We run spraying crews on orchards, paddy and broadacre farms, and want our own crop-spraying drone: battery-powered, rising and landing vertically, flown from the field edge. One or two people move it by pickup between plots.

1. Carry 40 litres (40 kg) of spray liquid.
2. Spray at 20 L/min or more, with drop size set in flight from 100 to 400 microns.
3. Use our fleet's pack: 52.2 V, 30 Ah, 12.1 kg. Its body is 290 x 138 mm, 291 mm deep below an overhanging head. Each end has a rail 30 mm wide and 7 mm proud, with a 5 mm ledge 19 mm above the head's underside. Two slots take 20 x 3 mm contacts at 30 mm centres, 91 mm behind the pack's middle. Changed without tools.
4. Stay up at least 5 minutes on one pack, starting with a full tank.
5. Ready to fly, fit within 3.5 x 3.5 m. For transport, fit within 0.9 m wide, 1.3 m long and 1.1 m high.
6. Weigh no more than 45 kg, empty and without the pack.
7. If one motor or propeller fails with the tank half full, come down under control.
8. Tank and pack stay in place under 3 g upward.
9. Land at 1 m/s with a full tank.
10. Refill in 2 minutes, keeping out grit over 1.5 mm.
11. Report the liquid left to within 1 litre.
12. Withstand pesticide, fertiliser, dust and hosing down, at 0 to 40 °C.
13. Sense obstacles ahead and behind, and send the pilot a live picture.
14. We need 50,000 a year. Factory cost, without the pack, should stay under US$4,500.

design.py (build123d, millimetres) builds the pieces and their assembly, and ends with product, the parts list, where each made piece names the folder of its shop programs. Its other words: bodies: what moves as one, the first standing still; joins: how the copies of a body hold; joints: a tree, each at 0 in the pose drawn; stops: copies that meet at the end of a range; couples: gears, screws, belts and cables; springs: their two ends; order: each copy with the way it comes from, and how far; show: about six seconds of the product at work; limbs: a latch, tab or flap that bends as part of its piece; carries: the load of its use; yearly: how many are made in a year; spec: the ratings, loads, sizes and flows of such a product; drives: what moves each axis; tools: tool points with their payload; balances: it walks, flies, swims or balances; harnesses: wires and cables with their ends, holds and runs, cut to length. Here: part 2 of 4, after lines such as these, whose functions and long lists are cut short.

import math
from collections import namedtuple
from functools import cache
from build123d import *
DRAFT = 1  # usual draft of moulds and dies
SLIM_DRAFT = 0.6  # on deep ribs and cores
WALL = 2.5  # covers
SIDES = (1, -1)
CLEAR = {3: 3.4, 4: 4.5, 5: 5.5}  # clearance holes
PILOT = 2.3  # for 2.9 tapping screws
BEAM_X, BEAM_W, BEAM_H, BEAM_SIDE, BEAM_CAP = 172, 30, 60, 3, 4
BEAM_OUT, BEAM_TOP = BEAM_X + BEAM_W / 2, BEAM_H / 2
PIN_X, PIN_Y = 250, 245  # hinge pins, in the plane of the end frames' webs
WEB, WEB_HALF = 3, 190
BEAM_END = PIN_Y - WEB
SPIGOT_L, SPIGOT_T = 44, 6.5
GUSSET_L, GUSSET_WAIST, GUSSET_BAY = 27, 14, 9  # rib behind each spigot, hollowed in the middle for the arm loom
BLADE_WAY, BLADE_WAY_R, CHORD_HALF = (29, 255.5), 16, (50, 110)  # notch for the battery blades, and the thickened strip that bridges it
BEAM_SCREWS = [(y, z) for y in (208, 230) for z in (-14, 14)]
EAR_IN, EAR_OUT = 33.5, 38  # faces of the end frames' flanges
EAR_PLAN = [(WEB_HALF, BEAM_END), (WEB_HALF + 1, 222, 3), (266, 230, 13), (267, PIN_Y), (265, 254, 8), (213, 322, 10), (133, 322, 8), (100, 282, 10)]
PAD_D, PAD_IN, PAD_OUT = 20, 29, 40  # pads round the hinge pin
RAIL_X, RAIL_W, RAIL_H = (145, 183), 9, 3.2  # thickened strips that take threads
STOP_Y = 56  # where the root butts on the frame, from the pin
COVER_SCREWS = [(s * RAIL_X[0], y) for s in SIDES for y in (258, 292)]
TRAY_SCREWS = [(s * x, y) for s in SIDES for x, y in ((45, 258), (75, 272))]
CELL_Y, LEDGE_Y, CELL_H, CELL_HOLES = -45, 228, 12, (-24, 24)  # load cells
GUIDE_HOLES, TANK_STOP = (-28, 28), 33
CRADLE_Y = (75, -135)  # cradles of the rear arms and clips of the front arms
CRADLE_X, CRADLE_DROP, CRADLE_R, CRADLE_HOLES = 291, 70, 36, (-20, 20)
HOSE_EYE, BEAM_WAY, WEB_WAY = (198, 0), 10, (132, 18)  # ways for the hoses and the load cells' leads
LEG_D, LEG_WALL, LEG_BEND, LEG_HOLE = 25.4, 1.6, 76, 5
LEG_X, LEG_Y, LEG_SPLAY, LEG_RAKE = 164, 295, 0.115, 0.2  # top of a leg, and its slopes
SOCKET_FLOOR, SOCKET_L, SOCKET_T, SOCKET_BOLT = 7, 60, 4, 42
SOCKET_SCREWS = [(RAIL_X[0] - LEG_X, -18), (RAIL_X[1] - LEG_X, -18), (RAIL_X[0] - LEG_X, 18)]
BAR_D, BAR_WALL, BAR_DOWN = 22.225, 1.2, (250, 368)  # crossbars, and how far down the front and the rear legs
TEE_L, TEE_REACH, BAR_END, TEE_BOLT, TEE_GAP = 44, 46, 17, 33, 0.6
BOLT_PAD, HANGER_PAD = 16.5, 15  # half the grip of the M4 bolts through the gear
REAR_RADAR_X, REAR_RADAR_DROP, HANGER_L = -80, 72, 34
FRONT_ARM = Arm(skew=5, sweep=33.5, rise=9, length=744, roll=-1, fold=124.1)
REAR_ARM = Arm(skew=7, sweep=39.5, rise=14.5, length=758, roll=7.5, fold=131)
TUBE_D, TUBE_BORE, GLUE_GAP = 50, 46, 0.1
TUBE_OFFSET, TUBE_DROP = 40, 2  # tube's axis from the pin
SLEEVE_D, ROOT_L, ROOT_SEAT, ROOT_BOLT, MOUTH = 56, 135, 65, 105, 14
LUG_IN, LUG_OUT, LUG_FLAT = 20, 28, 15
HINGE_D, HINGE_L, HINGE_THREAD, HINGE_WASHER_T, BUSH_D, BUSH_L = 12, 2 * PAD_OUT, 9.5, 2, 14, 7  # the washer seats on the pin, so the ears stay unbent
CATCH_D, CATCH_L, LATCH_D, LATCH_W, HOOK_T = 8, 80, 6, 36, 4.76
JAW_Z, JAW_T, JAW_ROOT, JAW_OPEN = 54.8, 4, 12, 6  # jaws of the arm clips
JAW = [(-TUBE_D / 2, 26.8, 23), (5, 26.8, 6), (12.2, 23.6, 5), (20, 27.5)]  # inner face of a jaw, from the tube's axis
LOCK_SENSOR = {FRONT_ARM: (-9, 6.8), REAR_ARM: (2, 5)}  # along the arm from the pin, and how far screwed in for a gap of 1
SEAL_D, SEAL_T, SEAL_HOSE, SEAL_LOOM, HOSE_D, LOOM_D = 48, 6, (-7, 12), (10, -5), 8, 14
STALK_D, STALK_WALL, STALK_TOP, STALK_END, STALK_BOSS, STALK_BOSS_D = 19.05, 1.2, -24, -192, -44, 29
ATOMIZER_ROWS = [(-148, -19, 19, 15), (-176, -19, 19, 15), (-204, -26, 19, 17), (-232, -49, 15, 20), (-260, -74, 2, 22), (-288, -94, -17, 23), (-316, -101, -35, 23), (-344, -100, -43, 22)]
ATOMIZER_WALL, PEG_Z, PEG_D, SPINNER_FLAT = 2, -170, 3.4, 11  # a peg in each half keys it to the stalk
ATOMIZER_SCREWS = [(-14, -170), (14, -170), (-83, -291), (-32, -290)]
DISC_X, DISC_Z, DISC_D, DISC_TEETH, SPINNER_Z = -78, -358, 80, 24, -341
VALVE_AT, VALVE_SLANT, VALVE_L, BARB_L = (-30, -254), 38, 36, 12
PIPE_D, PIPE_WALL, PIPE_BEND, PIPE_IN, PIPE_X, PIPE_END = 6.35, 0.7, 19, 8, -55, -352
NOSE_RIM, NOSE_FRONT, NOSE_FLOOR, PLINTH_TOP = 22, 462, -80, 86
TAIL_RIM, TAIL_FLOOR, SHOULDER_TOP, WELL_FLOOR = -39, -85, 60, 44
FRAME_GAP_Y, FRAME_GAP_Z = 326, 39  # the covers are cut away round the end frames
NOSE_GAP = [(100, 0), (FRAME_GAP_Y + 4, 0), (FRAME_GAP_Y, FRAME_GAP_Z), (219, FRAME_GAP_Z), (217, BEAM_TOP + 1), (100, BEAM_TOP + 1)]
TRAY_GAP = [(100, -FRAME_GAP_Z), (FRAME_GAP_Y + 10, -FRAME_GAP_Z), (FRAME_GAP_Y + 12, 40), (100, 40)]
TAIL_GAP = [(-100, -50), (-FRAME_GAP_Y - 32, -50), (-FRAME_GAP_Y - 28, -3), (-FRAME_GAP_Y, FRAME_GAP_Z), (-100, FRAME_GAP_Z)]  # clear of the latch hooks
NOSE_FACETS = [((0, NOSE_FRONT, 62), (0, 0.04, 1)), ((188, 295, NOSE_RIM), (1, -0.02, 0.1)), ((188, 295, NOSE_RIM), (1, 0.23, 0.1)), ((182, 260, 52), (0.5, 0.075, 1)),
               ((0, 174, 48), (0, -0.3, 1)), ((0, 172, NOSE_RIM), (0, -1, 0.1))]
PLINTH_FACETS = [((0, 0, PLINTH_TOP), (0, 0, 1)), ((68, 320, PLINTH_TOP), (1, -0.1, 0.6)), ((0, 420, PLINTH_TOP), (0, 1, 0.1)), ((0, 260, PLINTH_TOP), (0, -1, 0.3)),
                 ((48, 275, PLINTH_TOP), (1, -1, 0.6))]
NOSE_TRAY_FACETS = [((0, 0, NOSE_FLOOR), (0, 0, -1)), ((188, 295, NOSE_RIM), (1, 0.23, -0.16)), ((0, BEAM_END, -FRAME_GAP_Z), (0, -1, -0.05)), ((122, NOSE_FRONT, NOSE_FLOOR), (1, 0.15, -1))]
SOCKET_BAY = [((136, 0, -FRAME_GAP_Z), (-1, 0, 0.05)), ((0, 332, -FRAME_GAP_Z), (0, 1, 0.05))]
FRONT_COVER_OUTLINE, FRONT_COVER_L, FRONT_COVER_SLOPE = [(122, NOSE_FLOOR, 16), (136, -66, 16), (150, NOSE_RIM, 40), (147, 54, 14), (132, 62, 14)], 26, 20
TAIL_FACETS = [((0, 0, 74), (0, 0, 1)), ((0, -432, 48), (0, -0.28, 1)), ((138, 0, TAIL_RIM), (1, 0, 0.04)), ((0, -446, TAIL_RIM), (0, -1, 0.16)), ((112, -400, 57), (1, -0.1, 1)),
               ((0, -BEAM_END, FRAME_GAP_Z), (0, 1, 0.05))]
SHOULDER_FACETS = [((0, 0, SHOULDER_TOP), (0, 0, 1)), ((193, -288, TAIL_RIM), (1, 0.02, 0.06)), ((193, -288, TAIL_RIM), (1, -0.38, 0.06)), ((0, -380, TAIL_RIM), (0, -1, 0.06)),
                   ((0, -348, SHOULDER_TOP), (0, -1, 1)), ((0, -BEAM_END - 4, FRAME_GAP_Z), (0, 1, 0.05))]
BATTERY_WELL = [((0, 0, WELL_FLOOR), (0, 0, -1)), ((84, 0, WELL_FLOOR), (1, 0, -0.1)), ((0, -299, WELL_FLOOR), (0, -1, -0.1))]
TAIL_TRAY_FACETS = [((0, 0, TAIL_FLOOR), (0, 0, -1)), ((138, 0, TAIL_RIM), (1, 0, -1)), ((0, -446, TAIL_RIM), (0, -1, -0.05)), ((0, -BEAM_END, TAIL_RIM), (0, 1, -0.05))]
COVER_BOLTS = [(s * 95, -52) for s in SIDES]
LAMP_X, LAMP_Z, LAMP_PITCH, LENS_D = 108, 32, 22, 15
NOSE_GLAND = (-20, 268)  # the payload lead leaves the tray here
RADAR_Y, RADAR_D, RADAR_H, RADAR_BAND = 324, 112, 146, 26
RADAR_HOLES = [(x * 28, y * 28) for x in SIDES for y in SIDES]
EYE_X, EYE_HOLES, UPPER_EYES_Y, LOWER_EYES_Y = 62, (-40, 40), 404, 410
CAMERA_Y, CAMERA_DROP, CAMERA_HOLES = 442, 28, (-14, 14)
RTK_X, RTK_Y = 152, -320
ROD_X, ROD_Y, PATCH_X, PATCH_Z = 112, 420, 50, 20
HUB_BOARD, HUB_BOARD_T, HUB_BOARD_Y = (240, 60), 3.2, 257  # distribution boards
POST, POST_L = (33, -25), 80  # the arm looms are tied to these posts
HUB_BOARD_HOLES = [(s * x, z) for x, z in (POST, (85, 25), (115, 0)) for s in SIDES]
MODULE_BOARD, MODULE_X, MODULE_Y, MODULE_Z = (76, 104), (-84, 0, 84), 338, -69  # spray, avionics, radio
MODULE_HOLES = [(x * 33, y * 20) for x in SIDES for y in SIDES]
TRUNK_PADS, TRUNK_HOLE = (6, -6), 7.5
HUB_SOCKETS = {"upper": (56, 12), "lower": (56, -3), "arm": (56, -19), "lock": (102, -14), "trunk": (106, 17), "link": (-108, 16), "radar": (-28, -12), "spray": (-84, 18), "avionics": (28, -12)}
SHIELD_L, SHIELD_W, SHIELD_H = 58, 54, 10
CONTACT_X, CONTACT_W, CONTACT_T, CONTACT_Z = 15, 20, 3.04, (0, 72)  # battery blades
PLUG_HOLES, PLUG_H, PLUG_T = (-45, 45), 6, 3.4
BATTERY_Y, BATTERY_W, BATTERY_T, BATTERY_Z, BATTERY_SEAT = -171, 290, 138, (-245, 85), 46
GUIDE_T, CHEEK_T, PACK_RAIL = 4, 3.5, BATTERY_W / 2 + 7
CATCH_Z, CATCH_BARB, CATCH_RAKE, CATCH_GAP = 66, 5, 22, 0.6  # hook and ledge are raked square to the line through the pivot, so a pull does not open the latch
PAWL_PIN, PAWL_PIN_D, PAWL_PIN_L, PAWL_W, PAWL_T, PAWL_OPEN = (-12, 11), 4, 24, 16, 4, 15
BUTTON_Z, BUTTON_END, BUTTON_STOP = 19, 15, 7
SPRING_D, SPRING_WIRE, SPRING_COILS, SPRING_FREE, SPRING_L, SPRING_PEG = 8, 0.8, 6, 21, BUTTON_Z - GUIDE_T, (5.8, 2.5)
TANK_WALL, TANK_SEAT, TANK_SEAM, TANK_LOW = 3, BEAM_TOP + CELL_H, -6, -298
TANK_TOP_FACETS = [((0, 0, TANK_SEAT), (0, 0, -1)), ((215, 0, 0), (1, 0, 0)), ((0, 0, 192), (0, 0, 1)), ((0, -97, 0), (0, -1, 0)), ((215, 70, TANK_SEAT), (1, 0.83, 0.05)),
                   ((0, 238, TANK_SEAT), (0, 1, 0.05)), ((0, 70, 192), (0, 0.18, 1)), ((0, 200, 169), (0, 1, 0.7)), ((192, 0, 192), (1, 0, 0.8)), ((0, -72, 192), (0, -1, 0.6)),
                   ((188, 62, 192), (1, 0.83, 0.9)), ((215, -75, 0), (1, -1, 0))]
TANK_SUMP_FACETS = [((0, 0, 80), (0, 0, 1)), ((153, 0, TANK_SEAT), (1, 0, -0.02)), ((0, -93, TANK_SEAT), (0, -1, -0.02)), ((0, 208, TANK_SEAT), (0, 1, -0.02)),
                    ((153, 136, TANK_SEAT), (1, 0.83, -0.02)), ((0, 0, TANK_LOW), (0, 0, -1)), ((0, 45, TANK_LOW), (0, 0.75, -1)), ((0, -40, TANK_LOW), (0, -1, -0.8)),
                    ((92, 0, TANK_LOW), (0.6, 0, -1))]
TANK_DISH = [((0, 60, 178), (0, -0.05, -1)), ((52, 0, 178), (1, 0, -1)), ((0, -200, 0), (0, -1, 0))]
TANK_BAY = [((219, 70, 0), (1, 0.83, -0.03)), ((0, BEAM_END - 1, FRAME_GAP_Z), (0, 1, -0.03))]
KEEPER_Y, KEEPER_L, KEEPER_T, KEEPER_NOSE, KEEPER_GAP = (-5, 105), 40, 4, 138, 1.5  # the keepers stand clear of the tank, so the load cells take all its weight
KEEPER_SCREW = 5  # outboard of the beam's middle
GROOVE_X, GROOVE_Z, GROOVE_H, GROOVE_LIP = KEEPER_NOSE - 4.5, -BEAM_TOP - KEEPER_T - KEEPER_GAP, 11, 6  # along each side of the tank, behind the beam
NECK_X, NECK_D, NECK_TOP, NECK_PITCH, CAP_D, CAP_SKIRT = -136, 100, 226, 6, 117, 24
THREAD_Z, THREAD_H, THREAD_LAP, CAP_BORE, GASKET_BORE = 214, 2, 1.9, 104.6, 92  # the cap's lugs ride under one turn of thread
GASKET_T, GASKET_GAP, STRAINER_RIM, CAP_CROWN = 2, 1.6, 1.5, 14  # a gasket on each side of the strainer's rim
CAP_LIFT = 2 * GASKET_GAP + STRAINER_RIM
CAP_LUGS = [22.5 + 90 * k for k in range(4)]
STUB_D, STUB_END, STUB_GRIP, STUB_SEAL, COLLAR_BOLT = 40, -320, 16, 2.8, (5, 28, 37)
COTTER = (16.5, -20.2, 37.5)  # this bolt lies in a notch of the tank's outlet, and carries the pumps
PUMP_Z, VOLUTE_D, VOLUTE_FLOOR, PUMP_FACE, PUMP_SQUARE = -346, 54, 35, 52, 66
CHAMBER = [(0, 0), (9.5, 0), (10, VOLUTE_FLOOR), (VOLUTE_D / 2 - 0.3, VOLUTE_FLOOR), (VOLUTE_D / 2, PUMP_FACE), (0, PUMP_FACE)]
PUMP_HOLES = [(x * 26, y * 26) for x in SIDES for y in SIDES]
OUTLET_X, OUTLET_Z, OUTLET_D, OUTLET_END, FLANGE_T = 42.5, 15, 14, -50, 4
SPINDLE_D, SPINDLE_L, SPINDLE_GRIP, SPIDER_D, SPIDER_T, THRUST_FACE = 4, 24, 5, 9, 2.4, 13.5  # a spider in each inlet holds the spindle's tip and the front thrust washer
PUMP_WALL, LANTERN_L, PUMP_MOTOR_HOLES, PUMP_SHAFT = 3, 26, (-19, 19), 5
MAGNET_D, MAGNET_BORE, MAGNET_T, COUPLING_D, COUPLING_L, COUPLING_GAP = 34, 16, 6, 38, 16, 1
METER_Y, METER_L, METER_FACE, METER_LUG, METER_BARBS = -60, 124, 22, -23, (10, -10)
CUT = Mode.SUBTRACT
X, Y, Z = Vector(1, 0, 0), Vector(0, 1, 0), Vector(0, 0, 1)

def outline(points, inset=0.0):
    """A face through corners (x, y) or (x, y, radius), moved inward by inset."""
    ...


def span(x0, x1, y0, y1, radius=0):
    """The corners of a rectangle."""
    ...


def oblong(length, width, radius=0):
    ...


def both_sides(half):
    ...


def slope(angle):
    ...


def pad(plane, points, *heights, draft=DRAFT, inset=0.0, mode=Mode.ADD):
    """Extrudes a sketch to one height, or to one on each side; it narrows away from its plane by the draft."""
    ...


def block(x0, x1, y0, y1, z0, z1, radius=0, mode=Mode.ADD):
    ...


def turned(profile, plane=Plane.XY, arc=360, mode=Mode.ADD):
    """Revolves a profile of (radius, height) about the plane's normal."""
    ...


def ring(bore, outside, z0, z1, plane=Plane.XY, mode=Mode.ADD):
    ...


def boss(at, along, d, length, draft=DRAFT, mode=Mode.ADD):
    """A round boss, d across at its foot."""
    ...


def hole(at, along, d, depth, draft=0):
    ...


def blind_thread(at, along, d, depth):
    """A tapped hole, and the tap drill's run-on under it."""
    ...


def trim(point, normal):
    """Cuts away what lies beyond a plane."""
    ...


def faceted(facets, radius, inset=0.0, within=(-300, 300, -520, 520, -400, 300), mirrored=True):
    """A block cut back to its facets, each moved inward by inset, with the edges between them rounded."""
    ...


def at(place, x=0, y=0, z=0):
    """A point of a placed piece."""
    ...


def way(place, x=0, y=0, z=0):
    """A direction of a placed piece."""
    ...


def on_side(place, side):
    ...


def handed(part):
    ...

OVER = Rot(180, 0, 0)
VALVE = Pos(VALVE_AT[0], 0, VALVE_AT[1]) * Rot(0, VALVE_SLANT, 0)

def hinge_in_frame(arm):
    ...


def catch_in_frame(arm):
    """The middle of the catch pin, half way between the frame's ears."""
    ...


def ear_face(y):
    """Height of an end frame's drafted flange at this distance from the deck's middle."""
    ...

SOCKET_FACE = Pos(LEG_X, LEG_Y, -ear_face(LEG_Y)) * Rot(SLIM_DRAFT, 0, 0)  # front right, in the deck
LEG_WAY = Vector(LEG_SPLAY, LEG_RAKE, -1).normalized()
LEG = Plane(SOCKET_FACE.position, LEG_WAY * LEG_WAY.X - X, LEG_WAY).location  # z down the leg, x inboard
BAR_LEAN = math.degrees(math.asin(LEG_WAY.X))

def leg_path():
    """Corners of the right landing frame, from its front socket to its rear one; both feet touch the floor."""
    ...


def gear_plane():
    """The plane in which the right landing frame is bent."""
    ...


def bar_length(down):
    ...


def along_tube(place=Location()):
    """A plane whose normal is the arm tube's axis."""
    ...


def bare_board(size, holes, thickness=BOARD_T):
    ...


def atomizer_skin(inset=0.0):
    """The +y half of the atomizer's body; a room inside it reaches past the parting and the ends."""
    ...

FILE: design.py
@cache
def atomizer_shell():
    """Half shell with saddles for stalk, valve, feed pipe and motor."""
    top, bottom = ATOMIZER_ROWS[0][0], ATOMIZER_ROWS[-1][0]
    with BuildPart() as half:
        for x0, x1, z in ((-25, 25, top - 2), (-25, 25, STALK_END + 5), (-110, -25, SPINNER_Z + 26), (-110, -25, SPINNER_Z - 1)):
            pad(Plane.XZ, span(x0, x1, z - 1, z + 1), -30, draft=-SLIM_DRAFT)
        for z in (-10, 10):
            pad(Plane(VALVE * Plane.XZ.location), span(-9, 9, z - 0.8, z + 0.8), -30, draft=-SLIM_DRAFT)
        for x, z in ATOMIZER_SCREWS:
            boss((x, 0, z), Y, 8.6, 30, -SLIM_DRAFT)
        add(atomizer_skin(ATOMIZER_WALL / 2), mode=Mode.INTERSECT)
        ring(0, STALK_D, STALK_END, top + 1, mode=CUT)
        ring(0, 22, -15, 15, Plane(VALVE), mode=CUT)
        with BuildPart(mode=CUT):
            boss((DISC_X, 0, SPINNER_Z + 20), Z, 25, 12, draft=0)
            trim((0, SPINNER_FLAT, 0), Y)
        boss((0, STALK_D / 2 - STALK_WALL, PEG_Z), Y, PEG_D, 5.6, -DRAFT)
        hole((DISC_X, 0, bottom), Z, 16, 5)
        hole((PIPE_X, 0, bottom), Z, PIPE_D, 35)
        add(atomizer_skin() - atomizer_skin(ATOMIZER_WALL))
        trim((0, 0, top - 0.1), (0, slope(DRAFT), 1))
        trim((0, 0, bottom + 0.1), (0, slope(DRAFT), -1))
    return half.part


def atomizer_half(screwed):
    with BuildPart() as half:
        add(atomizer_shell())
        for x, z in ATOMIZER_SCREWS:
            hole((x, 4 if screwed else 9, z), Y, 5.8, 30, -SLIM_DRAFT)
            hole((x, 0, z), Y, CLEAR[3] if screwed else PILOT, 10)
    return half.part


def make_atomizer_body():
    return handed(atomizer_half(False))


def make_atomizer_cover():
    return atomizer_half(True)


def pipe_path():
    start, down = at(VALVE, z=PIPE_IN - VALVE_L / 2), way(VALVE, z=-1)
    return [start, start + down * ((PIPE_X - start.X) / down.X), Vector(PIPE_X, 0, PIPE_END)]


def bent_tube(path, d, wall, radius):
    with BuildPart() as tube:
        with BuildLine() as line:
            FilletPolyline(*path, radius=radius)
        with BuildSketch(Plane(path[0], z_dir=path[1] - path[0])):
            Circle(d / 2)
            Circle(d / 2 - wall, mode=CUT)
        sweep(path=line.line)
    return tube.part


def make_feed_pipe():
    return bent_tube(pipe_path(), PIPE_D, PIPE_WALL, PIPE_BEND)


def make_spray_disc():
    """The liquid falls on the disc, and the teeth round the rim break it into drops."""
    with BuildPart() as disc:
        turned([(0, 0), (DISC_D / 2, 0), (DISC_D / 2 - 0.2, 2), (5, 2, 1), (4.5, 12), (0, 12)])
        for k in range(DISC_TEETH):
            pad(Plane.XY.offset(2).rotated((0, 0, 360 * k / DISC_TEETH)), span(29, DISC_D / 2 - 1, -0.8, 0.8), 5)
        with BuildSketch():
            Circle(2.04)
            with Locations((2.54, 0)):
                Rectangle(2, 4, mode=CUT)  # flat of the motor shaft
        extrude(amount=12, mode=CUT)
        hole((0, 0, 0), Z, 5.2, 6, 2)
    return disc.part


# ---------------------------------------------------------------- centre frame
FRAME_PARTING = Plane.XZ.offset(-PIN_Y)  # its normal points to the deck's middle


def lock_sensor_spot(arm):
    spot = at(hinge_in_frame(arm), LOCK_SENSOR[arm][0], TUBE_OFFSET)
    return round(spot.X), round(spot.Y)


def frame_threads(arm):
    """Tapped holes through an end frame's flanges: x, y, the side that they enter from, size."""
    up = 1 if arm is FRONT_ARM else -1
    x, y = lock_sensor_spot(arm)
    return ([(s * (LEG_X + u), LEG_Y + v, -up, 4) for s in SIDES for u, v in SOCKET_SCREWS] + [(*spot, up, 4) for spot in COVER_SCREWS]
            + [(*spot, -up, 3) for spot in TRAY_SCREWS] + [(s * x, y, -up, 5) for s in SIDES])


def frame_casting(arm, stock=0.0):
    """A channel across the aircraft, whose flanges run out into the hinge ears."""
    plate = BEAM_OUT - BEAM_SIDE
    with BuildPart() as half:
        pad(FRAME_PARTING, span(-10, 280, -EAR_OUT, EAR_OUT), -90, 30, draft=SLIM_DRAFT)
        pad(Plane.XY, [(0, BEAM_END), *EAR_PLAN, (0, EAR_PLAN[-1][1])], -50, 50, draft=0, mode=Mode.INTERSECT)
        pad(FRAME_PARTING, span(-10, 290, -EAR_IN, EAR_IN), -90, draft=-SLIM_DRAFT, mode=CUT)
        pad(FRAME_PARTING, span(WEB_HALF - 1, 290, -EAR_IN, EAR_IN), 30, draft=-SLIM_DRAFT, mode=CUT)
        hinge = hinge_in_frame(arm)
        butt = at(hinge, (STOP_Y - TUBE_OFFSET) * slope(DRAFT) - MOUTH, STOP_Y)
        for side in SIDES:
            for x in RAIL_X:
                pad(FRAME_PARTING, span(x - RAIL_W / 2, x + RAIL_W / 2, side * (EAR_IN - RAIL_H), side * (EAR_IN + 2), 1), -75, draft=SLIM_DRAFT)
            turned([(r, side * z) for r, z in ((0, PAD_IN - 1.5 * stock), (PAD_D / 2, PAD_IN - 0.7 * stock), (PAD_D / 2, PAD_OUT + 0.7 * stock), (0, PAD_OUT + 1.5 * stock))], Plane(hinge))
            x = butt.X + side * 25 * slope(arm.skew)
            with BuildPart():  # rib on which the spread arm butts
                pad(FRAME_PARTING, span(x - 2.8, x + 2.8, butt.Z + side * (LUG_IN + 1), side * (EAR_IN + 2)), -55, draft=SLIM_DRAFT)
                trim(butt, way(hinge, 1, -slope(DRAFT)))
        hollow = BEAM_TOP - BEAM_CAP - 0.1
        pad(FRAME_PARTING.offset(WEB), span(plate - SPIGOT_T, plate + 0.8, -hollow, hollow, 1), SPIGOT_L, draft=SLIM_DRAFT)
        with BuildPart():  # gusset that leads the arm's moment from the flanges into the spigot
            pad(FRAME_PARTING, span(plate + 0.8 - SPIGOT_T, plate + 0.8, -EAR_IN - 2, EAR_IN + 2), -GUSSET_L)
            waist, mouth = (PIN_Y + GUSSET_WAIST, GUSSET_BAY), (PIN_Y + GUSSET_WAIST + GUSSET_L, GUSSET_BAY + GUSSET_L)
            pad(Plane.YZ, [(waist[0], -waist[1], 20), (mouth[0], -mouth[1]), mouth, (*waist, 20)], PIN_X, draft=0, mode=CUT)
        if not stock:
            block(plate, plate + 2, BEAM_END - SPIGOT_L, BEAM_END, -BEAM_TOP, BEAM_TOP, mode=CUT)
        pad(FRAME_PARTING, span(plate - 27, plate - SPIGOT_T - 0.5, -24, 24, 4), WEB, draft=-3, mode=CUT)  # cable way into the beam
        hole((WEB_WAY[0], PIN_Y, WEB_WAY[1]), -Y, 9, WEB, -3)
        for x, z in HUB_BOARD_HOLES:
            if x > 0:
                boss((x, PIN_Y, z), Y, 7.4, HUB_BOARD_Y - PIN_Y, 2)
        if arm is FRONT_ARM:  # ledge of the third load cell
            pad(FRAME_PARTING.offset(WEB), span(-5, 32, BEAM_TOP - 6, BEAM_TOP + 0.8, 1), 24)
            pad(FRAME_PARTING.offset(WEB + 23), span(-3, 13, BEAM_TOP - 5, BEAM_TOP - 0.5, 1), TANK_STOP - 23)  # keeps the tank from sliding down the deck
            if not stock:
                block(-10, 40, BEAM_END - 30, BEAM_END, BEAM_TOP, BEAM_TOP + 2, mode=CUT)
        else:  # way for the battery blades
            (x, y), (full, end) = BLADE_WAY, CHORD_HALF
            with BuildPart():
                pad(FRAME_PARTING, span(-5, end, -EAR_IN - 2, RAIL_H - EAR_IN), PIN_Y - y)
                trim((full, y, 0), (y - PIN_Y - 1, end - full, 0))
            pad(Plane.XY, [(-5, y), (x, y, BLADE_WAY_R), (x + 30, y + 30), (-5, y + 30)], -50, draft=0, mode=CUT)
        trim((0, 0, 0), -X)
        mirror(about=Plane.YZ)
    return half.part


def end_frame(arm):
    with BuildPart() as frame:
        add(frame_casting(arm))
        for side in SIDES:
            for place, d in ((hinge_in_frame(arm), HINGE_D), (catch_in_frame(arm), CATCH_D - 0.02)):
                ring(0, d, -50, 50, Plane(on_side(place, side)), mode=CUT)
            for y, z in BEAM_SCREWS:
                hole((side * BEAM_OUT, y, z), -X * side, 5, 12)
        for x, y, side, d in frame_threads(arm):
            hole((x, y, side * EAR_OUT), -Z * side, d, 10)
        for x, z in HUB_BOARD_HOLES:
            blind_thread((x, HUB_BOARD_Y, z), -Y, 3, 8)
        for x in CELL_HOLES if arm is FRONT_ARM else ():
            hole((x, LEDGE_Y, BEAM_TOP), -Z, 4, 10)
    return frame.part


def make_front_frame():
    return end_frame(FRONT_ARM)


def make_rear_frame():
    return end_frame(REAR_ARM)


def beam_holes(side):
    """A side beam's holes: where, which way, size, and whether tapped."""
    face = side * BEAM_W / 2
    return ([((face, end * y, z), -X * side, CLEAR[5], False) for end in SIDES for y, z in BEAM_SCREWS]
            + [((face, y, z), -X * side, 3, True) for y in CRADLE_Y for z in CRADLE_HOLES]
            + [((0, y, BEAM_TOP), -Z, 4, True) for y in [CELL_Y + v for v in CELL_HOLES] + [BATTERY_Y + v for v in GUIDE_HOLES]] + [((0, BEAM_WAY, BEAM_TOP), -Z, 9, False)]
            + [((side * KEEPER_SCREW, y, -BEAM_TOP), Z, 4, True) for y in KEEPER_Y])


def side_beam(side):
    with BuildPart() as beam:
        with BuildSketch(Plane.XZ):
            RectangleRounded(BEAM_W, BEAM_H, 2)
            RectangleRounded(BEAM_W - 2 * BEAM_SIDE, BEAM_H - 2 * BEAM_CAP, 0.4, mode=CUT)
        extrude(amount=BEAM_END, both=True)
        for spot, along, d, _ in beam_holes(side):
            hole(spot, along, d, BEAM_CAP + 1)
    return beam.part


def make_side_beam_right():
    return side_beam(1)


def make_side_beam_left():
    return side_beam(-1)


def beam_foot(low, high):
    """The plate that is screwed to the beam's side, with the eye through which a spray hose slides."""
    pad(Plane.XZ, span(BEAM_OUT, BEAM_OUT + 4, low, high, 1), -8, 8)
    for side in SIDES:
        boss((HOSE_EYE[0], 0, HOSE_EYE[1]), Y * side, HOSE_D + 9, 7)
        hole((HOSE_EYE[0], 0, HOSE_EYE[1]), Y * side, HOSE_D + 4, 7, -6)
    for z in CRADLE_HOLES:
        hole((BEAM_OUT, 0, z), X, CLEAR[3], 5)


def make_arm_clip():
    """Two springy jaws that snap over a folded front arm, which would swing out by its weight."""
    foot, back = BEAM_OUT + 4, CRADLE_X - TUBE_D / 2
    tube = Plane.XZ.shift_origin((CRADLE_X, 0, JAW_Z))
    inner = JAW[::-1] + [(x, -z, *r) for x, z, *r in JAW]
    half = [(JAW[0][0] - JAW_T, JAW[0][1] + JAW_T, 27), (5.8, JAW[1][1] + JAW_T, 10), (12.2, 28, 1), (18.2, 31)]
    with BuildPart() as clip:
        pad(tube, inner + [(x, -z, *r) for x, z, *r in half[::-1]] + half, -8, 8)
        pad(Plane.XZ, [(foot - 1, 25.5), (foot + 20, 25.5), (back - 2, JAW_Z - 9), (back - 2, JAW_Z + 8), (foot - 1, 40)], -1.8, 1.8)
        pad(Plane.XZ, [(foot - 2, 24.5), (foot + 20.5, 24.5), (back - 1.5, JAW_Z - 10), (back - 1.5, JAW_Z - 6.5), (foot + 20, 27.8), (foot - 2, 27.8)], -7.5, 7.5)
        beam_foot(-27, 42)
    return clip.part


def make_arm_cradle():
    """Fork on the beam's side, into which a folded rear arm leans by its weight."""
    x, low, high, back, foot = CRADLE_X, -CRADLE_DROP - CRADLE_R, CRADLE_R - CRADLE_DROP, CRADLE_X - TUBE_D / 2, BEAM_OUT + 4
    fork = [(back - 3, low - 3, 23), (x, low - 3), (x, low), (back, low, 20), (back, high, 11), (x - 11, high), (x - 11, high + 3), (back - 3, high + 3, 14)]
    web = [(foot - 1, -27), (foot - 1, -43), (back - 13, low + 20, 8), (back - 8, low - 11, 20), (x - 1, low - 5, 2), (x - 1, low - 1.5), (back - 1.5, low - 1.5, 21.5), (back - 1.5, high + 1.5, 12.5),
           (x - 12, high + 1.5), (x - 12, high + 7, 3)]
    with BuildPart() as cradle:
        pad(Plane.XZ, web, -1.8, 1.8)
        pad(Plane.XZ, fork, -8, 8)
        beam_foot(-44, 27)
    return cradle.part


def make_battery_guide():
    """Seat on the beam, a channel down its inner face and a fork for the latch; x points outboard from the beam's middle."""
    inner, high, (x, z), cheek = BATTERY_W / 2 + 0.5 - BEAM_X, BATTERY_SEAT - BEAM_TOP, PAWL_PIN, PAWL_W / 2 + 0.3
    back, fork = inner + 7.5, cheek + CHEEK_T
    stop = z + (BUTTON_Z - z) / math.cos(math.radians(PAWL_OPEN)) - (BUTTON_STOP - x) * slope(PAWL_OPEN)
    with BuildPart() as guide:
        pad(Plane.XY, span(inner, 11, -38, 38, 3), GUIDE_T)
        pad(Plane.XY, span(inner, -BEAM_W / 2 - 0.2, -19, 19, 1), -60, draft=SLIM_DRAFT)
        for side in SIDES:
            pad(Plane.XY, span(inner + 0.5, inner + 10, side * 32.5, side * 36, 1), high)
        pad(Plane.XY.offset(GUIDE_T), span(inner - 5, back, -15.3, 15.3), -65, draft=-SLIM_DRAFT, mode=CUT)
        with BuildPart():  # two cheeks, and the wall between them on which the pressed button stops
            pad(Plane.XY.offset(GUIDE_T), span(x - 6, BUTTON_STOP + 3, -fork, fork, 1), BUTTON_Z, draft=SLIM_DRAFT)
            pad(Plane.XY.offset(GUIDE_T), span(back - 5, BUTTON_STOP - 0.1, -cheek, cheek, 1.5), BUTTON_Z, draft=-SLIM_DRAFT, mode=CUT)
            trim((BUTTON_STOP, 0, stop), (slope(PAWL_OPEN), 0, 1))
            trim((x - 5.5, 0, z + 2.5), (-1, 0, 1))  # clear of the battery's head
        hole((x, -fork, z), Y, PAWL_PIN_D + 0.2, 2 * fork)
        boss((0, 0, GUIDE_T), Z, *SPRING_PEG, draft=8)
        hole((0, 0, 0), Z, 3, GUIDE_T, 2)
        with Locations(*[(0, y) for y in GUIDE_HOLES]):
            Hole(CLEAR[4] / 2)
    return guide.part


def battery_latch_casting():
    """Hook, hub and button on one web. The pack's rail pushes the hook aside on its ramp, and the spring then holds the nose against the pack.
    With the pack out, the toe stands on the guide."""
    (x, z), nose, barb, half = PAWL_PIN, PACK_RAIL - CATCH_BARB - BEAM_X, CATCH_Z - BEAM_TOP, PAWL_W / 2
    front, toe = nose + CATCH_BARB + 2, GUIDE_T + 0.25
    back = front + PAWL_T
    hook = [(front, z), (front + 0.6, toe, 0.5), (back, toe, 1), (back, barb + 9, 10), (back + 1.5, barb + 18, 1), (back - 1.5, barb + 18, 1), (nose, barb + 2.5, 2), (nose, barb, 0.5),
            (front, barb + (front - nose) * slope(CATCH_RAKE), 0.8)]
    with BuildPart() as latch:
        pad(Plane.XZ, hook, -half, half)
        pad(Plane.XZ, span(front + 1, BUTTON_END, BUTTON_Z, BUTTON_Z + PAWL_T, 1.2), -half, half)
        pad(Plane.XZ, [(front + 1, z), (x + 4, z), (x + 6.5, BUTTON_Z + 2), (back - 0.5, barb + 12), (front + 1, barb + 5)], -PAWL_T / 2, PAWL_T / 2, draft=2)
        for side in SIDES:
            boss((x, 0, z), Y * side, 10.5, half, 1.5)
        boss((0, 0, BUTTON_Z + 0.2), -Z, SPRING_PEG[0], SPRING_PEG[1] + 0.2, 8)
    return latch.part


def make_battery_latch():
    with BuildPart() as latch:
        add(battery_latch_casting())
        hole((PAWL_PIN[0], -PAWL_W / 2, PAWL_PIN[1]), Y, PAWL_PIN_D - 0.02, PAWL_W)
    return latch.part


def make_latch_spring():
    with BuildPart() as spring:
        ring(SPRING_D - 2 * SPRING_WIRE, SPRING_D, 0, SPRING_L)
    return spring.part


def make_battery_blade():
    low, high = CONTACT_Z
    with BuildPart() as blade:
        pad(Plane.XY, both_sides([(CONTACT_W / 2, low, 2), (CONTACT_W / 2, high, 5)]), CONTACT_T, draft=0)
    return blade.part


def make_battery_socket():
    """Insulating block that steadies the two blades."""
    with BuildPart() as socket:
        pad(Plane.XY, oblong(110, 24, 6), PLUG_T, draft=2)
        for side in SIDES:
            sleeve = Plane.XY.shift_origin((side * CONTACT_X, 0, 0))
            pad(sleeve, oblong(CONTACT_W + 6, CONTACT_T + 6, 2), PLUG_H + 8, draft=2)
            pad(sleeve.offset(PLUG_H + 8), oblong(CONTACT_W + 0.3, CONTACT_T + 0.3), -PLUG_H - 8, draft=-DRAFT, mode=CUT)
        with Locations(*[(x, 0) for x in PLUG_HOLES]):
            Hole(CLEAR[3] / 2)
    return socket.part


# ---------------------------------------------------------------- landing gear
def make_landing_frame():
    path = [gear_plane().to_local_coords(p) for p in leg_path()]
    with BuildPart() as frame:
        add(bent_tube(path, LEG_D, LEG_WALL, LEG_BEND))
        for top, foot, down in ((path[0], path[1], BAR_DOWN[0]), (path[-1], path[-2], BAR_DOWN[1])):
            along = (foot - top).normalized()
            for depth in (SOCKET_BOLT, down):
                ring(0, LEG_HOLE, -LEG_D, LEG_D, Plane(top + along * (depth - SOCKET_FLOOR), z_dir=Z.cross(along)), mode=CUT)
    return frame.part


def leg_socket_moulding():
    """The leg's bore is cored small, and drilled to size afterwards."""
    face = LEG.inverse() * SOCKET_FACE
    corners = [(*tuple(at(face, x, y, -SOCKET_T / 2))[:2], 6) for x, y in oblong(51, 49)]
    with BuildPart() as socket:
        pad(Plane.XY.offset(-10), corners, 25)
        trim(at(face, z=-SOCKET_T), way(face, z=-1))
        boss((0, 0, -5), Z, 32.8, SOCKET_L + 5, SLIM_DRAFT)
        pad(Plane.XY.offset(SOCKET_L - 10), oblong(9, 2 * BOLT_PAD - 0.25, 1), 5 - SOCKET_L, draft=-SLIM_DRAFT)  # lands for the bolt
        trim(face.position, way(face, z=1))
        hole((0, 0, SOCKET_L), -Z, LEG_D, SOCKET_L - SOCKET_FLOOR, SLIM_DRAFT)
        hole((0, 0, SOCKET_FLOOR), -Z, LEG_D - 3, 20, -DRAFT)
        for x, y in SOCKET_SCREWS:
            hole(at(face, x, y, -SOCKET_T / 2) - Z * SOCKET_T, Z, 5.3, 2 * SOCKET_T)  # askew to the screw, so wider
    return socket.part


def make_leg_socket_right():
    """Fits the front right and the rear left leg; z runs down the leg."""
    r = LEG_D / 2 + 0.05
    with BuildPart() as socket:
        add(leg_socket_moulding())
        turned([(0, SOCKET_L), (r, SOCKET_L), (r, SOCKET_FLOOR), (0, SOCKET_FLOOR - 0.6 * r)], mode=CUT)
        hole((0, -20, SOCKET_BOLT), Y, CLEAR[4], 40)
    return socket.part


def make_leg_socket_left():
    return handed(make_leg_socket_right())


TEE_BAR = Rot(0, BAR_LEAN, 0)  # the crossbar's axis in the tee


def make_tee_saddle():
    """Half of the clamp that joins a crossbar to a leg; two bolts draw it against its mirror image."""
    with BuildPart() as tee:
        ring(0, LEG_D + 6.4, -TEE_L / 2, TEE_L / 2)
        ring(0, BAR_D + 6.4, 0, TEE_REACH, along_tube(TEE_BAR * OVER))
        trim((0, TEE_GAP / 2, 0), -Y)
        for end, normal in ((Z * TEE_L / 2, Z), (-Z * TEE_L / 2, -Z), (at(TEE_BAR, TEE_REACH), way(TEE_BAR, x=1))):
            trim(end, normal + Y * slope(DRAFT))
        for spot in (Vector(), at(TEE_BAR, TEE_BOLT)):
            boss(spot + Y * 5, Y, 10.4, BOLT_PAD - 5)
            hole(spot, Y, CLEAR[4], BOLT_PAD)
        ring(0, LEG_D, -TEE_L, TEE_L, mode=CUT)
        ring(0, BAR_D, 0, TEE_REACH, along_tube(TEE_BAR * OVER), mode=CUT)
    return tee.part


def make_tee_cap():
    return handed(make_tee_saddle())


def bar_holes(down):
    ends = [side * (LEG_X + down * LEG_WAY.X - TEE_BOLT) for side in SIDES]
    return ends + [REAR_RADAR_X - HANGER_L + 12] * (down == BAR_DOWN[1])


def crossbar(down):
    with BuildPart() as bar:
        ring(BAR_D - 2 * BAR_WALL, BAR_D, -bar_length(down) / 2, bar_length(down) / 2, Plane.YZ)
        for x in bar_holes(down):
            hole((x, 0, BAR_D), -Z, CLEAR[4], 2 * BAR_D)
    return bar.part


def make_front_crossbar():
    return crossbar(BAR_DOWN[0])


def make_rear_crossbar():
    return crossbar(BAR_DOWN[1])

def hanger_moulding():
    """Plate for the rear radar, with a sleeve for the crossbar above it; the radar bolts to z = 0."""
    shape = both_sides([(42, -42, 18), (42, 36, 18), (8, REAR_RADAR_DROP + 2, 4)])
    with BuildPart() as hanger:
        pad(Plane.XY, shape, 12)
        pad(Plane.XY.offset(12), shape, -8, inset=2.8, mode=CUT)
        boss((0, REAR_RADAR_DROP, 0), Z, BAR_D + 7, HANGER_L, SLIM_DRAFT)
        pad(Plane.XY.offset(HANGER_L - 4).shift_origin((0, REAR_RADAR_DROP, HANGER_L - 4)), oblong(2 * HANGER_PAD - 0.25, 9, 1), 4 - HANGER_L, draft=-SLIM_DRAFT)
        for side in SIDES:
            hole((0, REAR_RADAR_DROP, HANGER_L / 2), Z * side, BAR_D + 0.1, HANGER_L / 2, -SLIM_DRAFT)
        hole((0, 0, 4), -Z, 20, 4, DRAFT)
        with Locations(*RADAR_HOLES):
            Hole(CLEAR[4] / 2)
    return hanger.part


def make_radar_hanger():
    with BuildPart() as hanger:
        add(hanger_moulding())
        hole((-20, REAR_RADAR_DROP, HANGER_L - 12), X, CLEAR[4], 40)
    return hanger.part


# ---------------------------------------------------------------- covers
def screw_well(x, y, seat, out, skin, d):
    """A sunk boss from a cover's skin down to its seat on the frame; out is 1 on top and -1 below."""
    with BuildPart() as well:
        boss((x, y, seat), Z * out, 2 * d + 5, 60, -DRAFT)
        add(skin, mode=Mode.INTERSECT)
    add(well.part)
    hole((x, y, seat + out * WALL), Z * out, 2 * d + 1, 60, -DRAFT)
    hole((x, y, seat), Z * out, CLEAR[d], WALL)


def cover_seat(y):
    """Where a cover's boss meets the drafted flange."""
    return ear_face(abs(y) - 4)


@cache
def nose_skin(inset=0.0):
    past = 2 * inset
    limits = (-300, 300, 100, NOSE_FRONT + past, NOSE_RIM - past, 200)
    with BuildPart() as skin:
        add(faceted(NOSE_FACETS, 5, inset, limits))
        add(faceted(PLINTH_FACETS, 5, inset, (*limits[:4], 50, 200)))
        add(faceted(TANK_BAY, 12, -inset), mode=CUT)
    return skin.part


def make_nose_hood():
    with BuildPart() as hood:
        add(nose_skin())
        add(nose_skin(WALL), mode=CUT)
        trim((0, NOSE_FRONT, NOSE_RIM), (0, 1, slope(SLIM_DRAFT)))
        pad(Plane.YZ, NOSE_GAP, -200, 200, draft=0, mode=CUT)
        for x, y in COVER_SCREWS:
            screw_well(x, y, cover_seat(y), 1, nose_skin(WALL / 2), 4)
        for x, y, d in [(x, RADAR_Y + y, CLEAR[4]) for x, y in RADAR_HOLES] + [(x, UPPER_EYES_Y, CLEAR[3]) for x in EYE_HOLES] + [(0, RADAR_Y, 20)]:
            hole((x, y, PLINTH_TOP), -Z, d, WALL)
        for side in SIDES:
            hole((side * EYE_X, UPPER_EYES_Y, PLINTH_TOP - WALL - 9), Y, LENS_D + 0.5, 25)
    return hood.part


@cache
def nose_tray_skin(inset=0.0):
    past = 2 * inset
    with BuildPart() as skin:
        add(faceted(NOSE_TRAY_FACETS, 8, inset, (-300, 300, 100, NOSE_FRONT + past, -200, NOSE_RIM + past)))
        bay = faceted(SOCKET_BAY, 6, -inset, mirrored=False)
        add([bay, bay.mirror(Plane.YZ)], mode=CUT)
    return skin.part


def tray_holes():
    """Holes through the nose tray's floor: x, y, size."""
    return ([(x, LOWER_EYES_Y, CLEAR[3]) for x in EYE_HOLES] + [(x, CAMERA_Y, CLEAR[3]) for x in CAMERA_HOLES] + [(0, CAMERA_Y, 12), (*NOSE_GLAND, 22)]
            + [(s * x, y, d) for s in SIDES for x, y, d in ((EYE_X, LOWER_EYES_Y, LENS_D + 0.5), (ROD_X, ROD_Y, 8.4))])


def make_nose_tray():
    floor = NOSE_FLOOR + WALL
    with BuildPart() as tray:
        add(nose_tray_skin())
        add(nose_tray_skin(WALL), mode=CUT)
        for x, z in COVER_BOLTS:  # posts for the front cover's inserts
            pad(Plane.XY.offset(floor - 1), span(x - 6, x + 6, NOSE_FRONT - 7.5, NOSE_FRONT + 2, 1), z + 7 - floor)
        trim((0, NOSE_FRONT, COVER_BOLTS[0][1]), (0, 1, -slope(SLIM_DRAFT)))
        pad(Plane.YZ, TRAY_GAP, -200, 200, draft=0, mode=CUT)
        for x, y in TRAY_SCREWS:
            screw_well(x, y, -cover_seat(y), -1, nose_tray_skin(WALL / 2), 3)
        for middle in MODULE_X:
            for x, y in MODULE_HOLES:
                boss((middle + x, MODULE_Y + y, MODULE_Z), -Z, 6.5, MODULE_Z - floor + 1, -DRAFT)
                hole((middle + x, MODULE_Y + y, MODULE_Z), -Z, PILOT, MODULE_Z - floor + 0.5)
        for x, y, d in tray_holes():
            hole((x, y, NOSE_FLOOR), Z, d, WALL)
        for x, z in COVER_BOLTS:
            hole((x, NOSE_FRONT + 1, z), -Y, 5, 10)
    return tray.part


def front_cover_skin(inset=0.0):
    with BuildPart() as skin:
        pad(Plane.XZ.offset(-NOSE_FRONT), both_sides(FRONT_COVER_OUTLINE), inset - FRONT_COVER_L, draft=FRONT_COVER_SLOPE, inset=inset * math.hypot(1, slope(FRONT_COVER_SLOPE)))
        fillet(skin.edges().group_by(Axis.Y)[-1], 4 - inset)
    return skin.part


def make_front_cover():
    """Carries the lamps; two bolts free it and bare the arm plugs."""
    front = NOSE_FRONT + FRONT_COVER_L
    with BuildPart() as cover:
        add(front_cover_skin())
        add(front_cover_skin(WALL), mode=CUT)
        for x, z in COVER_BOLTS:
            boss((x, NOSE_FRONT, z), Y, 13, FRONT_COVER_L - 1, -DRAFT)
            hole((x, NOSE_FRONT + WALL, z), Y, 9, FRONT_COVER_L, -DRAFT)
            hole((x, NOSE_FRONT, z), Y, CLEAR[4], WALL)
        for side in SIDES:
            hole((side * LAMP_X, front, LAMP_Z), -Y, CLEAR[3], WALL)
            for step in SIDES:
                hole((side * LAMP_X + step * LAMP_PITCH / 2, front, LAMP_Z), -Y, LENS_D + 0.3, WALL)
        for k in range(4):  # cooling slots
            pad(Plane.XZ.offset(-front), span(-60, 60, -52 + 9 * k, -49 + 9 * k, 1), WALL, draft=3, mode=CUT)
    return cover.part


@cache
def tail_skin(inset=0.0):
    limits = (-300, 300, -520, -100, TAIL_RIM - 2 * inset, 200)
    with BuildPart() as skin:
        add(faceted(TAIL_FACETS, 7, inset, limits))
        add(faceted(SHOULDER_FACETS, 7, inset, limits))
        add(faceted(BATTERY_WELL, 3, -inset), mode=CUT)
    return skin.part


CONTACT_Y = -(HUB_BOARD_Y + HUB_BOARD_T + CONTACT_T / 2)


def make_tail_hood():
    with BuildPart() as hood:
        add(tail_skin())
        add(tail_skin(WALL), mode=CUT)
        pad(Plane.YZ, TAIL_GAP, -200, 200, draft=0, mode=CUT)
        for x, y in COVER_SCREWS:
            screw_well(x, -y, cover_seat(y), 1, tail_skin(WALL / 2), 4)
        pad(Plane.XY.offset(WELL_FLOOR), span(-28, 28, CONTACT_Y - 4, CONTACT_Y + 4, 2), -WALL, mode=CUT)
        for x in PLUG_HOLES:
            boss((x, CONTACT_Y, FRAME_GAP_Z - 0.5), Z, 7, 4, -DRAFT)
            hole((x, CONTACT_Y, WELL_FLOOR), -Z, PILOT, 8)
        for side in SIDES:
            hole((side * RTK_X, RTK_Y, SHOULDER_TOP), -Z, 8.4, WALL)
    return hood.part


def tail_tray_skin(inset=0.0):
    return faceted(TAIL_TRAY_FACETS, 7, inset, (-300, 300, -520, -100, -200, TAIL_RIM + 2 * inset))


def make_tail_tray():
    with BuildPart() as tray:
        add(tail_tray_skin())
        add(tail_tray_skin(WALL), mode=CUT)
        for x, y in TRAY_SCREWS:
            screw_well(x, -y, -cover_seat(y), -1, tail_tray_skin(WALL / 2), 3)
        for k in range(4):  # drains and cooling slots
            pad(Plane.XY.offset(TAIL_FLOOR), span(-50, 50, -410 + 10 * k, -407 + 10 * k, 1), WALL, draft=3, mode=CUT)
    return tray.part


def make_board_shield():
    """Finned cap over the chips of a main board; the plugs stay outside."""
    with BuildPart() as shield:
        pad(Plane.XY, oblong(SHIELD_L, SHIELD_W, 4), SHIELD_H, draft=2)
        for y in {y for _, y in MODULE_HOLES}:
            pad(Plane.XY, span(-36.5, 36.5, y - 3.5, y + 3.5, 3), 3, draft=2)
        pad(Plane.XY, oblong(SHIELD_L, SHIELD_W, 4), SHIELD_H - 2, draft=3, inset=2, mode=CUT)
        for k in range(-4, 5):
            pad(Plane.XY.offset(SHIELD_H), span(6 * k - 1.1, 6 * k + 1.1, -24, 24), 6, draft=3)
        with Locations(*MODULE_HOLES):
            Hole(CLEAR[3] / 2)
    return shield.part


def make_distribution_board():
    x, y = HUB_SOCKETS["trunk"]
    with BuildPart() as board:
        add(bare_board(HUB_BOARD, [(u, -v) for u, v in HUB_BOARD_HOLES], HUB_BOARD_T))
        with Locations(*[(x, y + v) for v in TRUNK_PADS]):
            Hole(TRUNK_HOLE / 2)
    return board.part


def make_avionics_board():
    return bare_board(MODULE_BOARD, MODULE_HOLES)


def make_spray_board():
    return bare_board(MODULE_BOARD, MODULE_HOLES)


def make_radio_board():
    return bare_board(MODULE_BOARD, MODULE_HOLES)


# ---------------------------------------------------------------- tank and pumps
def neck_thread():
    centre, root, crest = (NECK_X, TANK_SEAM, THREAD_Z), NECK_D / 2 - 0.5, NECK_D / 2 + THREAD_H
    half = 0.5 + (crest - root) * slope(30)
    section = Pos(centre) * (Plane.XZ * outline([(root, -half), (crest, -0.5), (crest, 0.5), (root, half)]))
    return sweep(section, Edge.make_helix(NECK_PITCH, NECK_PITCH, crest, centre), is_frenet=True)


def tank_skin(inset=0.0, neck_top=NECK_TOP):
    def blend():
        """Rounds the hollow edges that the last feature made."""
        fillet(skin.edges(Select.NEW), 1.5 + inset)

    with BuildPart() as skin:
        add(faceted(TANK_TOP_FACETS, 12, inset))
        add(faceted(TANK_DISH, 12, -inset), mode=CUT)
        add(faceted(TANK_SUMP_FACETS, 16, inset))
        blend()
        for side in SIDES:  # grooves for the keepers; the upper flank slopes, so the tank drains
            groove = [(GROOVE_X, GROOVE_Z, 3), (BEAM_X, GROOVE_Z), (BEAM_X, GROOVE_Z + GROOVE_H + BEAM_X - GROOVE_X), (GROOVE_X, GROOVE_Z + GROOVE_H, 12)]
            pad(Plane.XZ, [(side * x, *rest) for x, *rest in groove], -BEAM_END, BEAM_END, draft=0, inset=-inset, mode=CUT)
            fillet(skin.edges(Select.NEW), GROOVE_LIP - inset)
        turned([(0, 150), (60 - inset, 150), (60 - inset, 197 - 0.6 * inset), (NECK_D / 2 - inset, 203 - 0.6 * inset, 1.5 + inset), (NECK_D / 2 - inset, neck_top + inset), (0, neck_top + inset)],
               Plane.XY.shift_origin((NECK_X, TANK_SEAM, 0)))
        blend()
        boss((0, TANK_SEAM, STUB_END + inset), Z, STUB_D - 2 * inset, 40, draft=-0.5)
        blend()
        hole((-STUB_D / 2, TANK_SEAM + COTTER[1], PUMP_Z + COTTER[2]), X, 3.2 + 2 * inset, STUB_D)
        if not inset:
            neck_thread()
    return skin.part


def make_tank():
    with BuildPart() as tank:
        add(tank_skin())
        add(tank_skin(TANK_WALL), mode=CUT)
        hole((0, TANK_SEAM, STUB_END), Z, 24, 2 * TANK_WALL)
    return tank.part


def keeper_section():
    """x points outboard from the beam's middle; the beam lies on z = 0, and the lip at its side keeps the keeper from turning."""
    nose, lip = KEEPER_NOSE - BEAM_X, BEAM_W / 2 + 0.3
    return [(nose, -KEEPER_T, 1.5), (lip + 3, -KEEPER_T, 3), (lip + 3, 6, 1), (lip, 6, 1), (lip, 0, 1), (nose, 0, 1.5)]


def make_tank_keeper():
    """Plate under a side beam that reaches into the tank's groove and holds the tank down; it is unscrewed to change the tank."""
    with BuildPart() as keeper:
        pad(Plane.XZ, keeper_section(), -KEEPER_L / 2, KEEPER_L / 2, draft=0)
        with Locations((KEEPER_SCREW, 0)):
            Hole(CLEAR[4] / 2)
    return keeper.part


def cap_lug(angle):
    return Rot(0, 0, angle) * Pos(0, 0, THREAD_Z + NECK_PITCH * angle / 360 - THREAD_LAP - NECK_TOP - CAP_LIFT)


def lug_window(angle, inset=0.0, mode=CUT):
    """The way of the core that forms a lug's flank, outside the gasket."""
    return pad(Plane(cap_lug(angle)), span(NECK_D / 2 + 0.3, CAP_BORE / 2 + 0.4, -6, 6), 24, draft=-SLIM_DRAFT, inset=inset, mode=mode)


def make_tank_cap():
    """z = 0 is the face that presses the gasket on the neck."""
    r, bore, tip, spigot = CAP_D / 2, CAP_BORE / 2, NECK_D / 2 + 0.5, GASKET_BORE / 2 + 0.9
    with BuildPart() as cap:
        turned([(bore + 0.25, -CAP_SKIRT), (r - 2.5, -CAP_SKIRT), (r - 3, 3, 2), (29, 3, 1), (28, 17, 3), (0, 17), (0, CAP_CROWN), (25, CAP_CROWN), (26, 0), (spigot - 1.8, 0), (spigot - 1.6, -1.4),
                (spigot, -1.4), (spigot, 0), (bore, 0)])
        for angle in CAP_LUGS:
            lug_window(angle)
            pad(Plane(cap_lug(angle) * Plane.XZ.location), [(tip + 3, 2.23), (tip, 0.5), (tip, -0.5), (tip + 3, -2.23)], -5.95, 5.95, draft=0)
        for k in range(8):  # grips
            pad(Plane.XY.offset(-CAP_SKIRT).rotated((0, 0, 45 * k)), span(bore + 0.6, r + (6 if k % 4 == 0 else 1), -2, 2, 1), CAP_SKIRT + 9)
            pad(Plane.XY.offset(2).rotated((0, 0, 45 * k)), span(27.5, bore + 2, -1.2, 1.2), 6)
        for spot in [Location(), *PolarLocations(6.5, 6)]:  # for the valve's stem, and six vents
            hole(at(spot, z=CAP_CROWN), Z, 3, 4)
    return cap.part


def make_cap_gasket():
    with BuildPart() as gasket:
        ring(GASKET_BORE, NECK_D - 0.4, 0, GASKET_T)
    return gasket.part


def make_strainer():
    """Slotted basket that hangs in the filler neck by its rim."""
    bore = NECK_D / 2 - TANK_WALL
    with BuildPart() as basket:
        turned([(bore + 2.5, 0), (bore + 2.4, STRAINER_RIM), (bore - 3, STRAINER_RIM), (bore - 10, -58), (0, -58), (0, -60), (bore - 8.3, -60, 2), (bore - 1.2, 0)])
        for k in range(-7, 8):
            half = math.sqrt(33**2 - (4 * k) ** 2)
            for side in SIDES:
                block(4 * k - 0.6, 4 * k + 0.6, side * 1.5, side * half, -60, -58, mode=CUT)
    return basket.part


def pump_axis(side):
    """z runs outboard along the pump's shaft."""
    return Plane((0, 0, 0), Y * side, X * side)


def inlet_spider(side):
    """Rib across a pump's inlet, with the hub that takes the impeller's thrust toward it."""
    axis, front = pump_axis(side), PUMP_FACE - THRUST_FACE
    with BuildPart() as spider:
        pad(axis.offset(VOLUTE_FLOOR - 1), oblong(SPIDER_T, 22), 1 - VOLUTE_FLOOR, draft=-SLIM_DRAFT)
        boss(X * side * front, -X * side, SPIDER_D, front, -SLIM_DRAFT)
        hole(X * side * front, -X * side, SPINDLE_D + 0.2, front, SLIM_DRAFT)
    return spider.part


def pump_moulding():
    """Tee that is clamped on the tank's outlet, with a pump chamber at each end."""
    mouth, half, (x, y, z) = STUB_END - PUMP_Z, PUMP_SQUARE / 2, COLLAR_BOLT
    with BuildPart() as body:
        turned([(0, -29), (11.5, -29), (13, -27), (14, mouth - 6.7), (STUB_D / 2 + 3.5, mouth - 5.2), (STUB_D / 2 + 3.5, mouth + STUB_GRIP), (0, mouth + STUB_GRIP)])
        boss((0, 0, 0), Y, 18, 24)  # port of the level sensor
        boss((0, -8, OUTLET_Z + METER_LUG), -Y, 7.6, -METER_Y - METER_FACE - 8, SLIM_DRAFT)  # post of the flowmeter
        pad(Plane.XZ.offset(4.3 - COTTER[1]), span(0.12 - COTTER[0], COTTER[0] - 0.12, COTTER[2] - 3.8, COTTER[2] + 3.8), -12, draft=-SLIM_DRAFT)
        for side in SIDES:
            turned([(0, 0), (12.5, 0), (13, VOLUTE_FLOOR - 4), (VOLUTE_D / 2 + 1, VOLUTE_FLOOR - 2.8), (VOLUTE_D / 2 + 2.7, VOLUTE_FLOOR - 1), (VOLUTE_D / 2 + 3, PUMP_FACE), (0, PUMP_FACE)], pump_axis(side).rotated((90, 0, 0)))
            with BuildPart():  # flange, drafted from the parting
                pad(pump_axis(side).offset(PUMP_FACE), [(0, half + 0.6), (half, half, 6), (half, -half, 6), (0, -half - 0.6), (-half, -half, 6), (-half, half, 6)], -6, draft=0)
                for end in SIDES:
                    trim((side * (PUMP_FACE - FLANGE_T), end * 23, 0), (-side, end * slope(SLIM_DRAFT), 0))
            pad(Plane.XZ.offset(-y - 5), span(side * 1.2, side * (x - 0.1), z - 4.8, z + 4.8), 13, draft=-SLIM_DRAFT)  # lug of the collar
            boss((side * OUTLET_X, 0, OUTLET_Z), -Y, OUTLET_D, -OUTLET_END, SLIM_DRAFT)
        for side in SIDES:
            turned(CHAMBER, pump_axis(side), mode=CUT)
            add(inlet_spider(side))
            ring(57, 62.4, PUMP_FACE - 1.55, PUMP_FACE, pump_axis(side), mode=CUT)  # O-ring groove
            hole((side * OUTLET_X, OUTLET_END, OUTLET_Z), Y, 9, -OUTLET_END - 5, SLIM_DRAFT)
            for spot in PUMP_HOLES:
                hole((side * PUMP_FACE, *spot), -X * side, CLEAR[3], 6)
        turned([(0, -26), (10, -26), (11, mouth - STUB_SEAL), (STUB_D / 2 - 0.02, mouth - STUB_SEAL), (STUB_D / 2 + 0.15, mouth + STUB_GRIP), (0, mouth + STUB_GRIP)], mode=CUT)
        pad(Plane.XZ.offset(-15), span(-0.8, 0.8, z - 5.5, z + 10), -15, draft=-SLIM_DRAFT, mode=CUT)  # slit
        pad(Plane.XZ.offset(14), span(-12, 12, COTTER[2] - 2.1, COTTER[2] + 2.1), 12, draft=-SLIM_DRAFT, mode=CUT)  # window for the cotter
        hole((0, 24, 0), -Y, 11, 20, SLIM_DRAFT)
        hole((0, METER_Y + METER_FACE, OUTLET_Z + METER_LUG), Y, PILOT + 0.1, 24, 0.5)
    return body.part


def make_pump_body():
    with BuildPart() as body:
        add(pump_moulding())
        hole((0, 24, 0), -Y, 12, 20)
        hole(COLLAR_BOLT, -X, CLEAR[3], 2 * COLLAR_BOLT[0])
        hole(COTTER, -X, 3.1, 2 * COTTER[0])
    return body.part


def make_pump_wall():
    """Shuts the wet side; the magnets pull through it. z points to the dry side."""
    with BuildPart() as wall:
        pad(Plane.XY, oblong(PUMP_SQUARE, PUMP_SQUARE, 6), PUMP_WALL)
        boss((0, 0, 0), Z, 9, 7)
        hole((0, 0, 0), Z, SPINDLE_D - 0.04, SPINDLE_GRIP)  # for the spindle's grooved end
        with Locations(*PUMP_HOLES):
            Hole(CLEAR[3] / 2)
    return wall.part


def make_impeller():
    """z points from the wall into the chamber; the magnet lies in its back."""
    with BuildPart() as impeller:
        turned([(2.1, 0), (5, 0), (5.2, MAGNET_T), (MAGNET_D / 2 + 0.08, MAGNET_T), (MAGNET_D / 2 + 0.12, 0), (19.5, 0), (19.7, MAGNET_T), (24, MAGNET_T), (23.9, MAGNET_T + 2), (5, MAGNET_T + 2),
                (4.6, 11), (2.1, 11)])
        for k in range(6):
            pad(Plane.XY.offset(MAGNET_T + 2).rotated((0, 0, 60 * k)), span(9, 23.5, -1, 1), 7)
    return impeller.part


def make_pump_lantern():
    """Spaces the motor from the wall, round the drive magnet."""
    with BuildPart() as lantern:
        pad(Plane.XY, oblong(PUMP_SQUARE, PUMP_SQUARE, 6), 3)
        boss((0, 0, 0), Z, 52, LANTERN_L)
        hole((0, 0, 0), Z, 46, LANTERN_L - 3, DRAFT)
        hole((0, 0, 0), Z, 16.2, LANTERN_L)
        with Locations(*PUMP_HOLES, *[(x, 0) for x in PUMP_MOTOR_HOLES]):
            Hole(CLEAR[3] / 2)
    return lantern.part


def make_coupling_hub():
    """Carries the drive magnet on the pump motor's shaft."""
    bore, pocket = PUMP_SHAFT / 2 - 0.01, MAGNET_D / 2 + 0.05
    with BuildPart() as hub:
        turned([(pocket, 0), (COUPLING_D / 2, 0), (COUPLING_D / 2, COUPLING_L), (bore, COUPLING_L), (bore, MAGNET_T), (pocket, MAGNET_T)])
    return hub.part


# ---------------------------------------------------------------- standard parts
def key_socket(across_flats, top, depth):
    with BuildSketch(Plane.XY.offset(top)) as hexagon:
        RegularPolygon(across_flats / 2, 6, major_radius=False)
    extrude(hexagon.sketch, -depth, mode=CUT)


def make_cap_screw(d, length):
    head, key = {3: (5.5, 2.5), 4: (7, 3), 5: (8.5, 4)}[d]  # ISO 4762
    with BuildPart() as screw:
        turned([(0, -length), (0.38 * d, -length), (d / 2, 0.12 * d - length), (d / 2, 0), (head / 2, 0), (head / 2, d), (0, d)])
        key_socket(key, d, 0.55 * d)
    return screw.part


def make_button_screw(d, length):
    head, key = {3: (5.7, 2), 4: (7.6, 2.5), 5: (9.5, 3), 6: (10.5, 4)}[d]  # ISO 7380
    with BuildPart() as screw:
        turned([(0, -length), (0.38 * d, -length), (d / 2, 0.12 * d - length), (d / 2, 0), (head / 2, 0), (head / 2, 0.1 * d), (0.33 * head, 0.55 * d, 0.4 * d), (0, 0.55 * d)])
        key_socket(key, 0.55 * d, 0.33 * d)
    return screw.part


def make_set_screw(d, length):
    with BuildPart() as screw:
        turned([(0, -length), (0.38 * d, -length), (d / 2, 0.12 * d - length), (d / 2, 0), (0, 0)])  # ISO 4026
        key_socket(d / 2, 0, 0.4 * d)
    return screw.part


def make_loom_post():
    with BuildPart() as post:
        with BuildSketch():
            RegularPolygon(2.75, 6, major_radius=False)
        extrude(amount=POST_L)
        boss((0, 0, 0), -Z, 3, 8, draft=0)
    return post.part


def make_vent_valve():
    """Rubber umbrella under the cap's vents: air passes in, and no liquid out."""
    with BuildPart() as valve:
        turned([(0, -2), (10, -0.6), (10, 0), (1.5, 0), (1.5, 3), (2.1, 3), (1, 6), (0, 6)])
    return valve.part


def make_tapping_screw(length):
    with BuildPart() as screw:
        turned([(0, -length), (0.3, -length), (1.45, 2.3 - length), (1.45, 0), (2.75, 0), (2.75, 1.4), (1.8, 2.4), (0, 2.4)])
        block(-1.4, 1.4, -0.35, 0.35, 1.1, 3, mode=CUT)
        block(-0.35, 0.35, -1.4, 1.4, 1.1, 3, mode=CUT)
    return screw.part
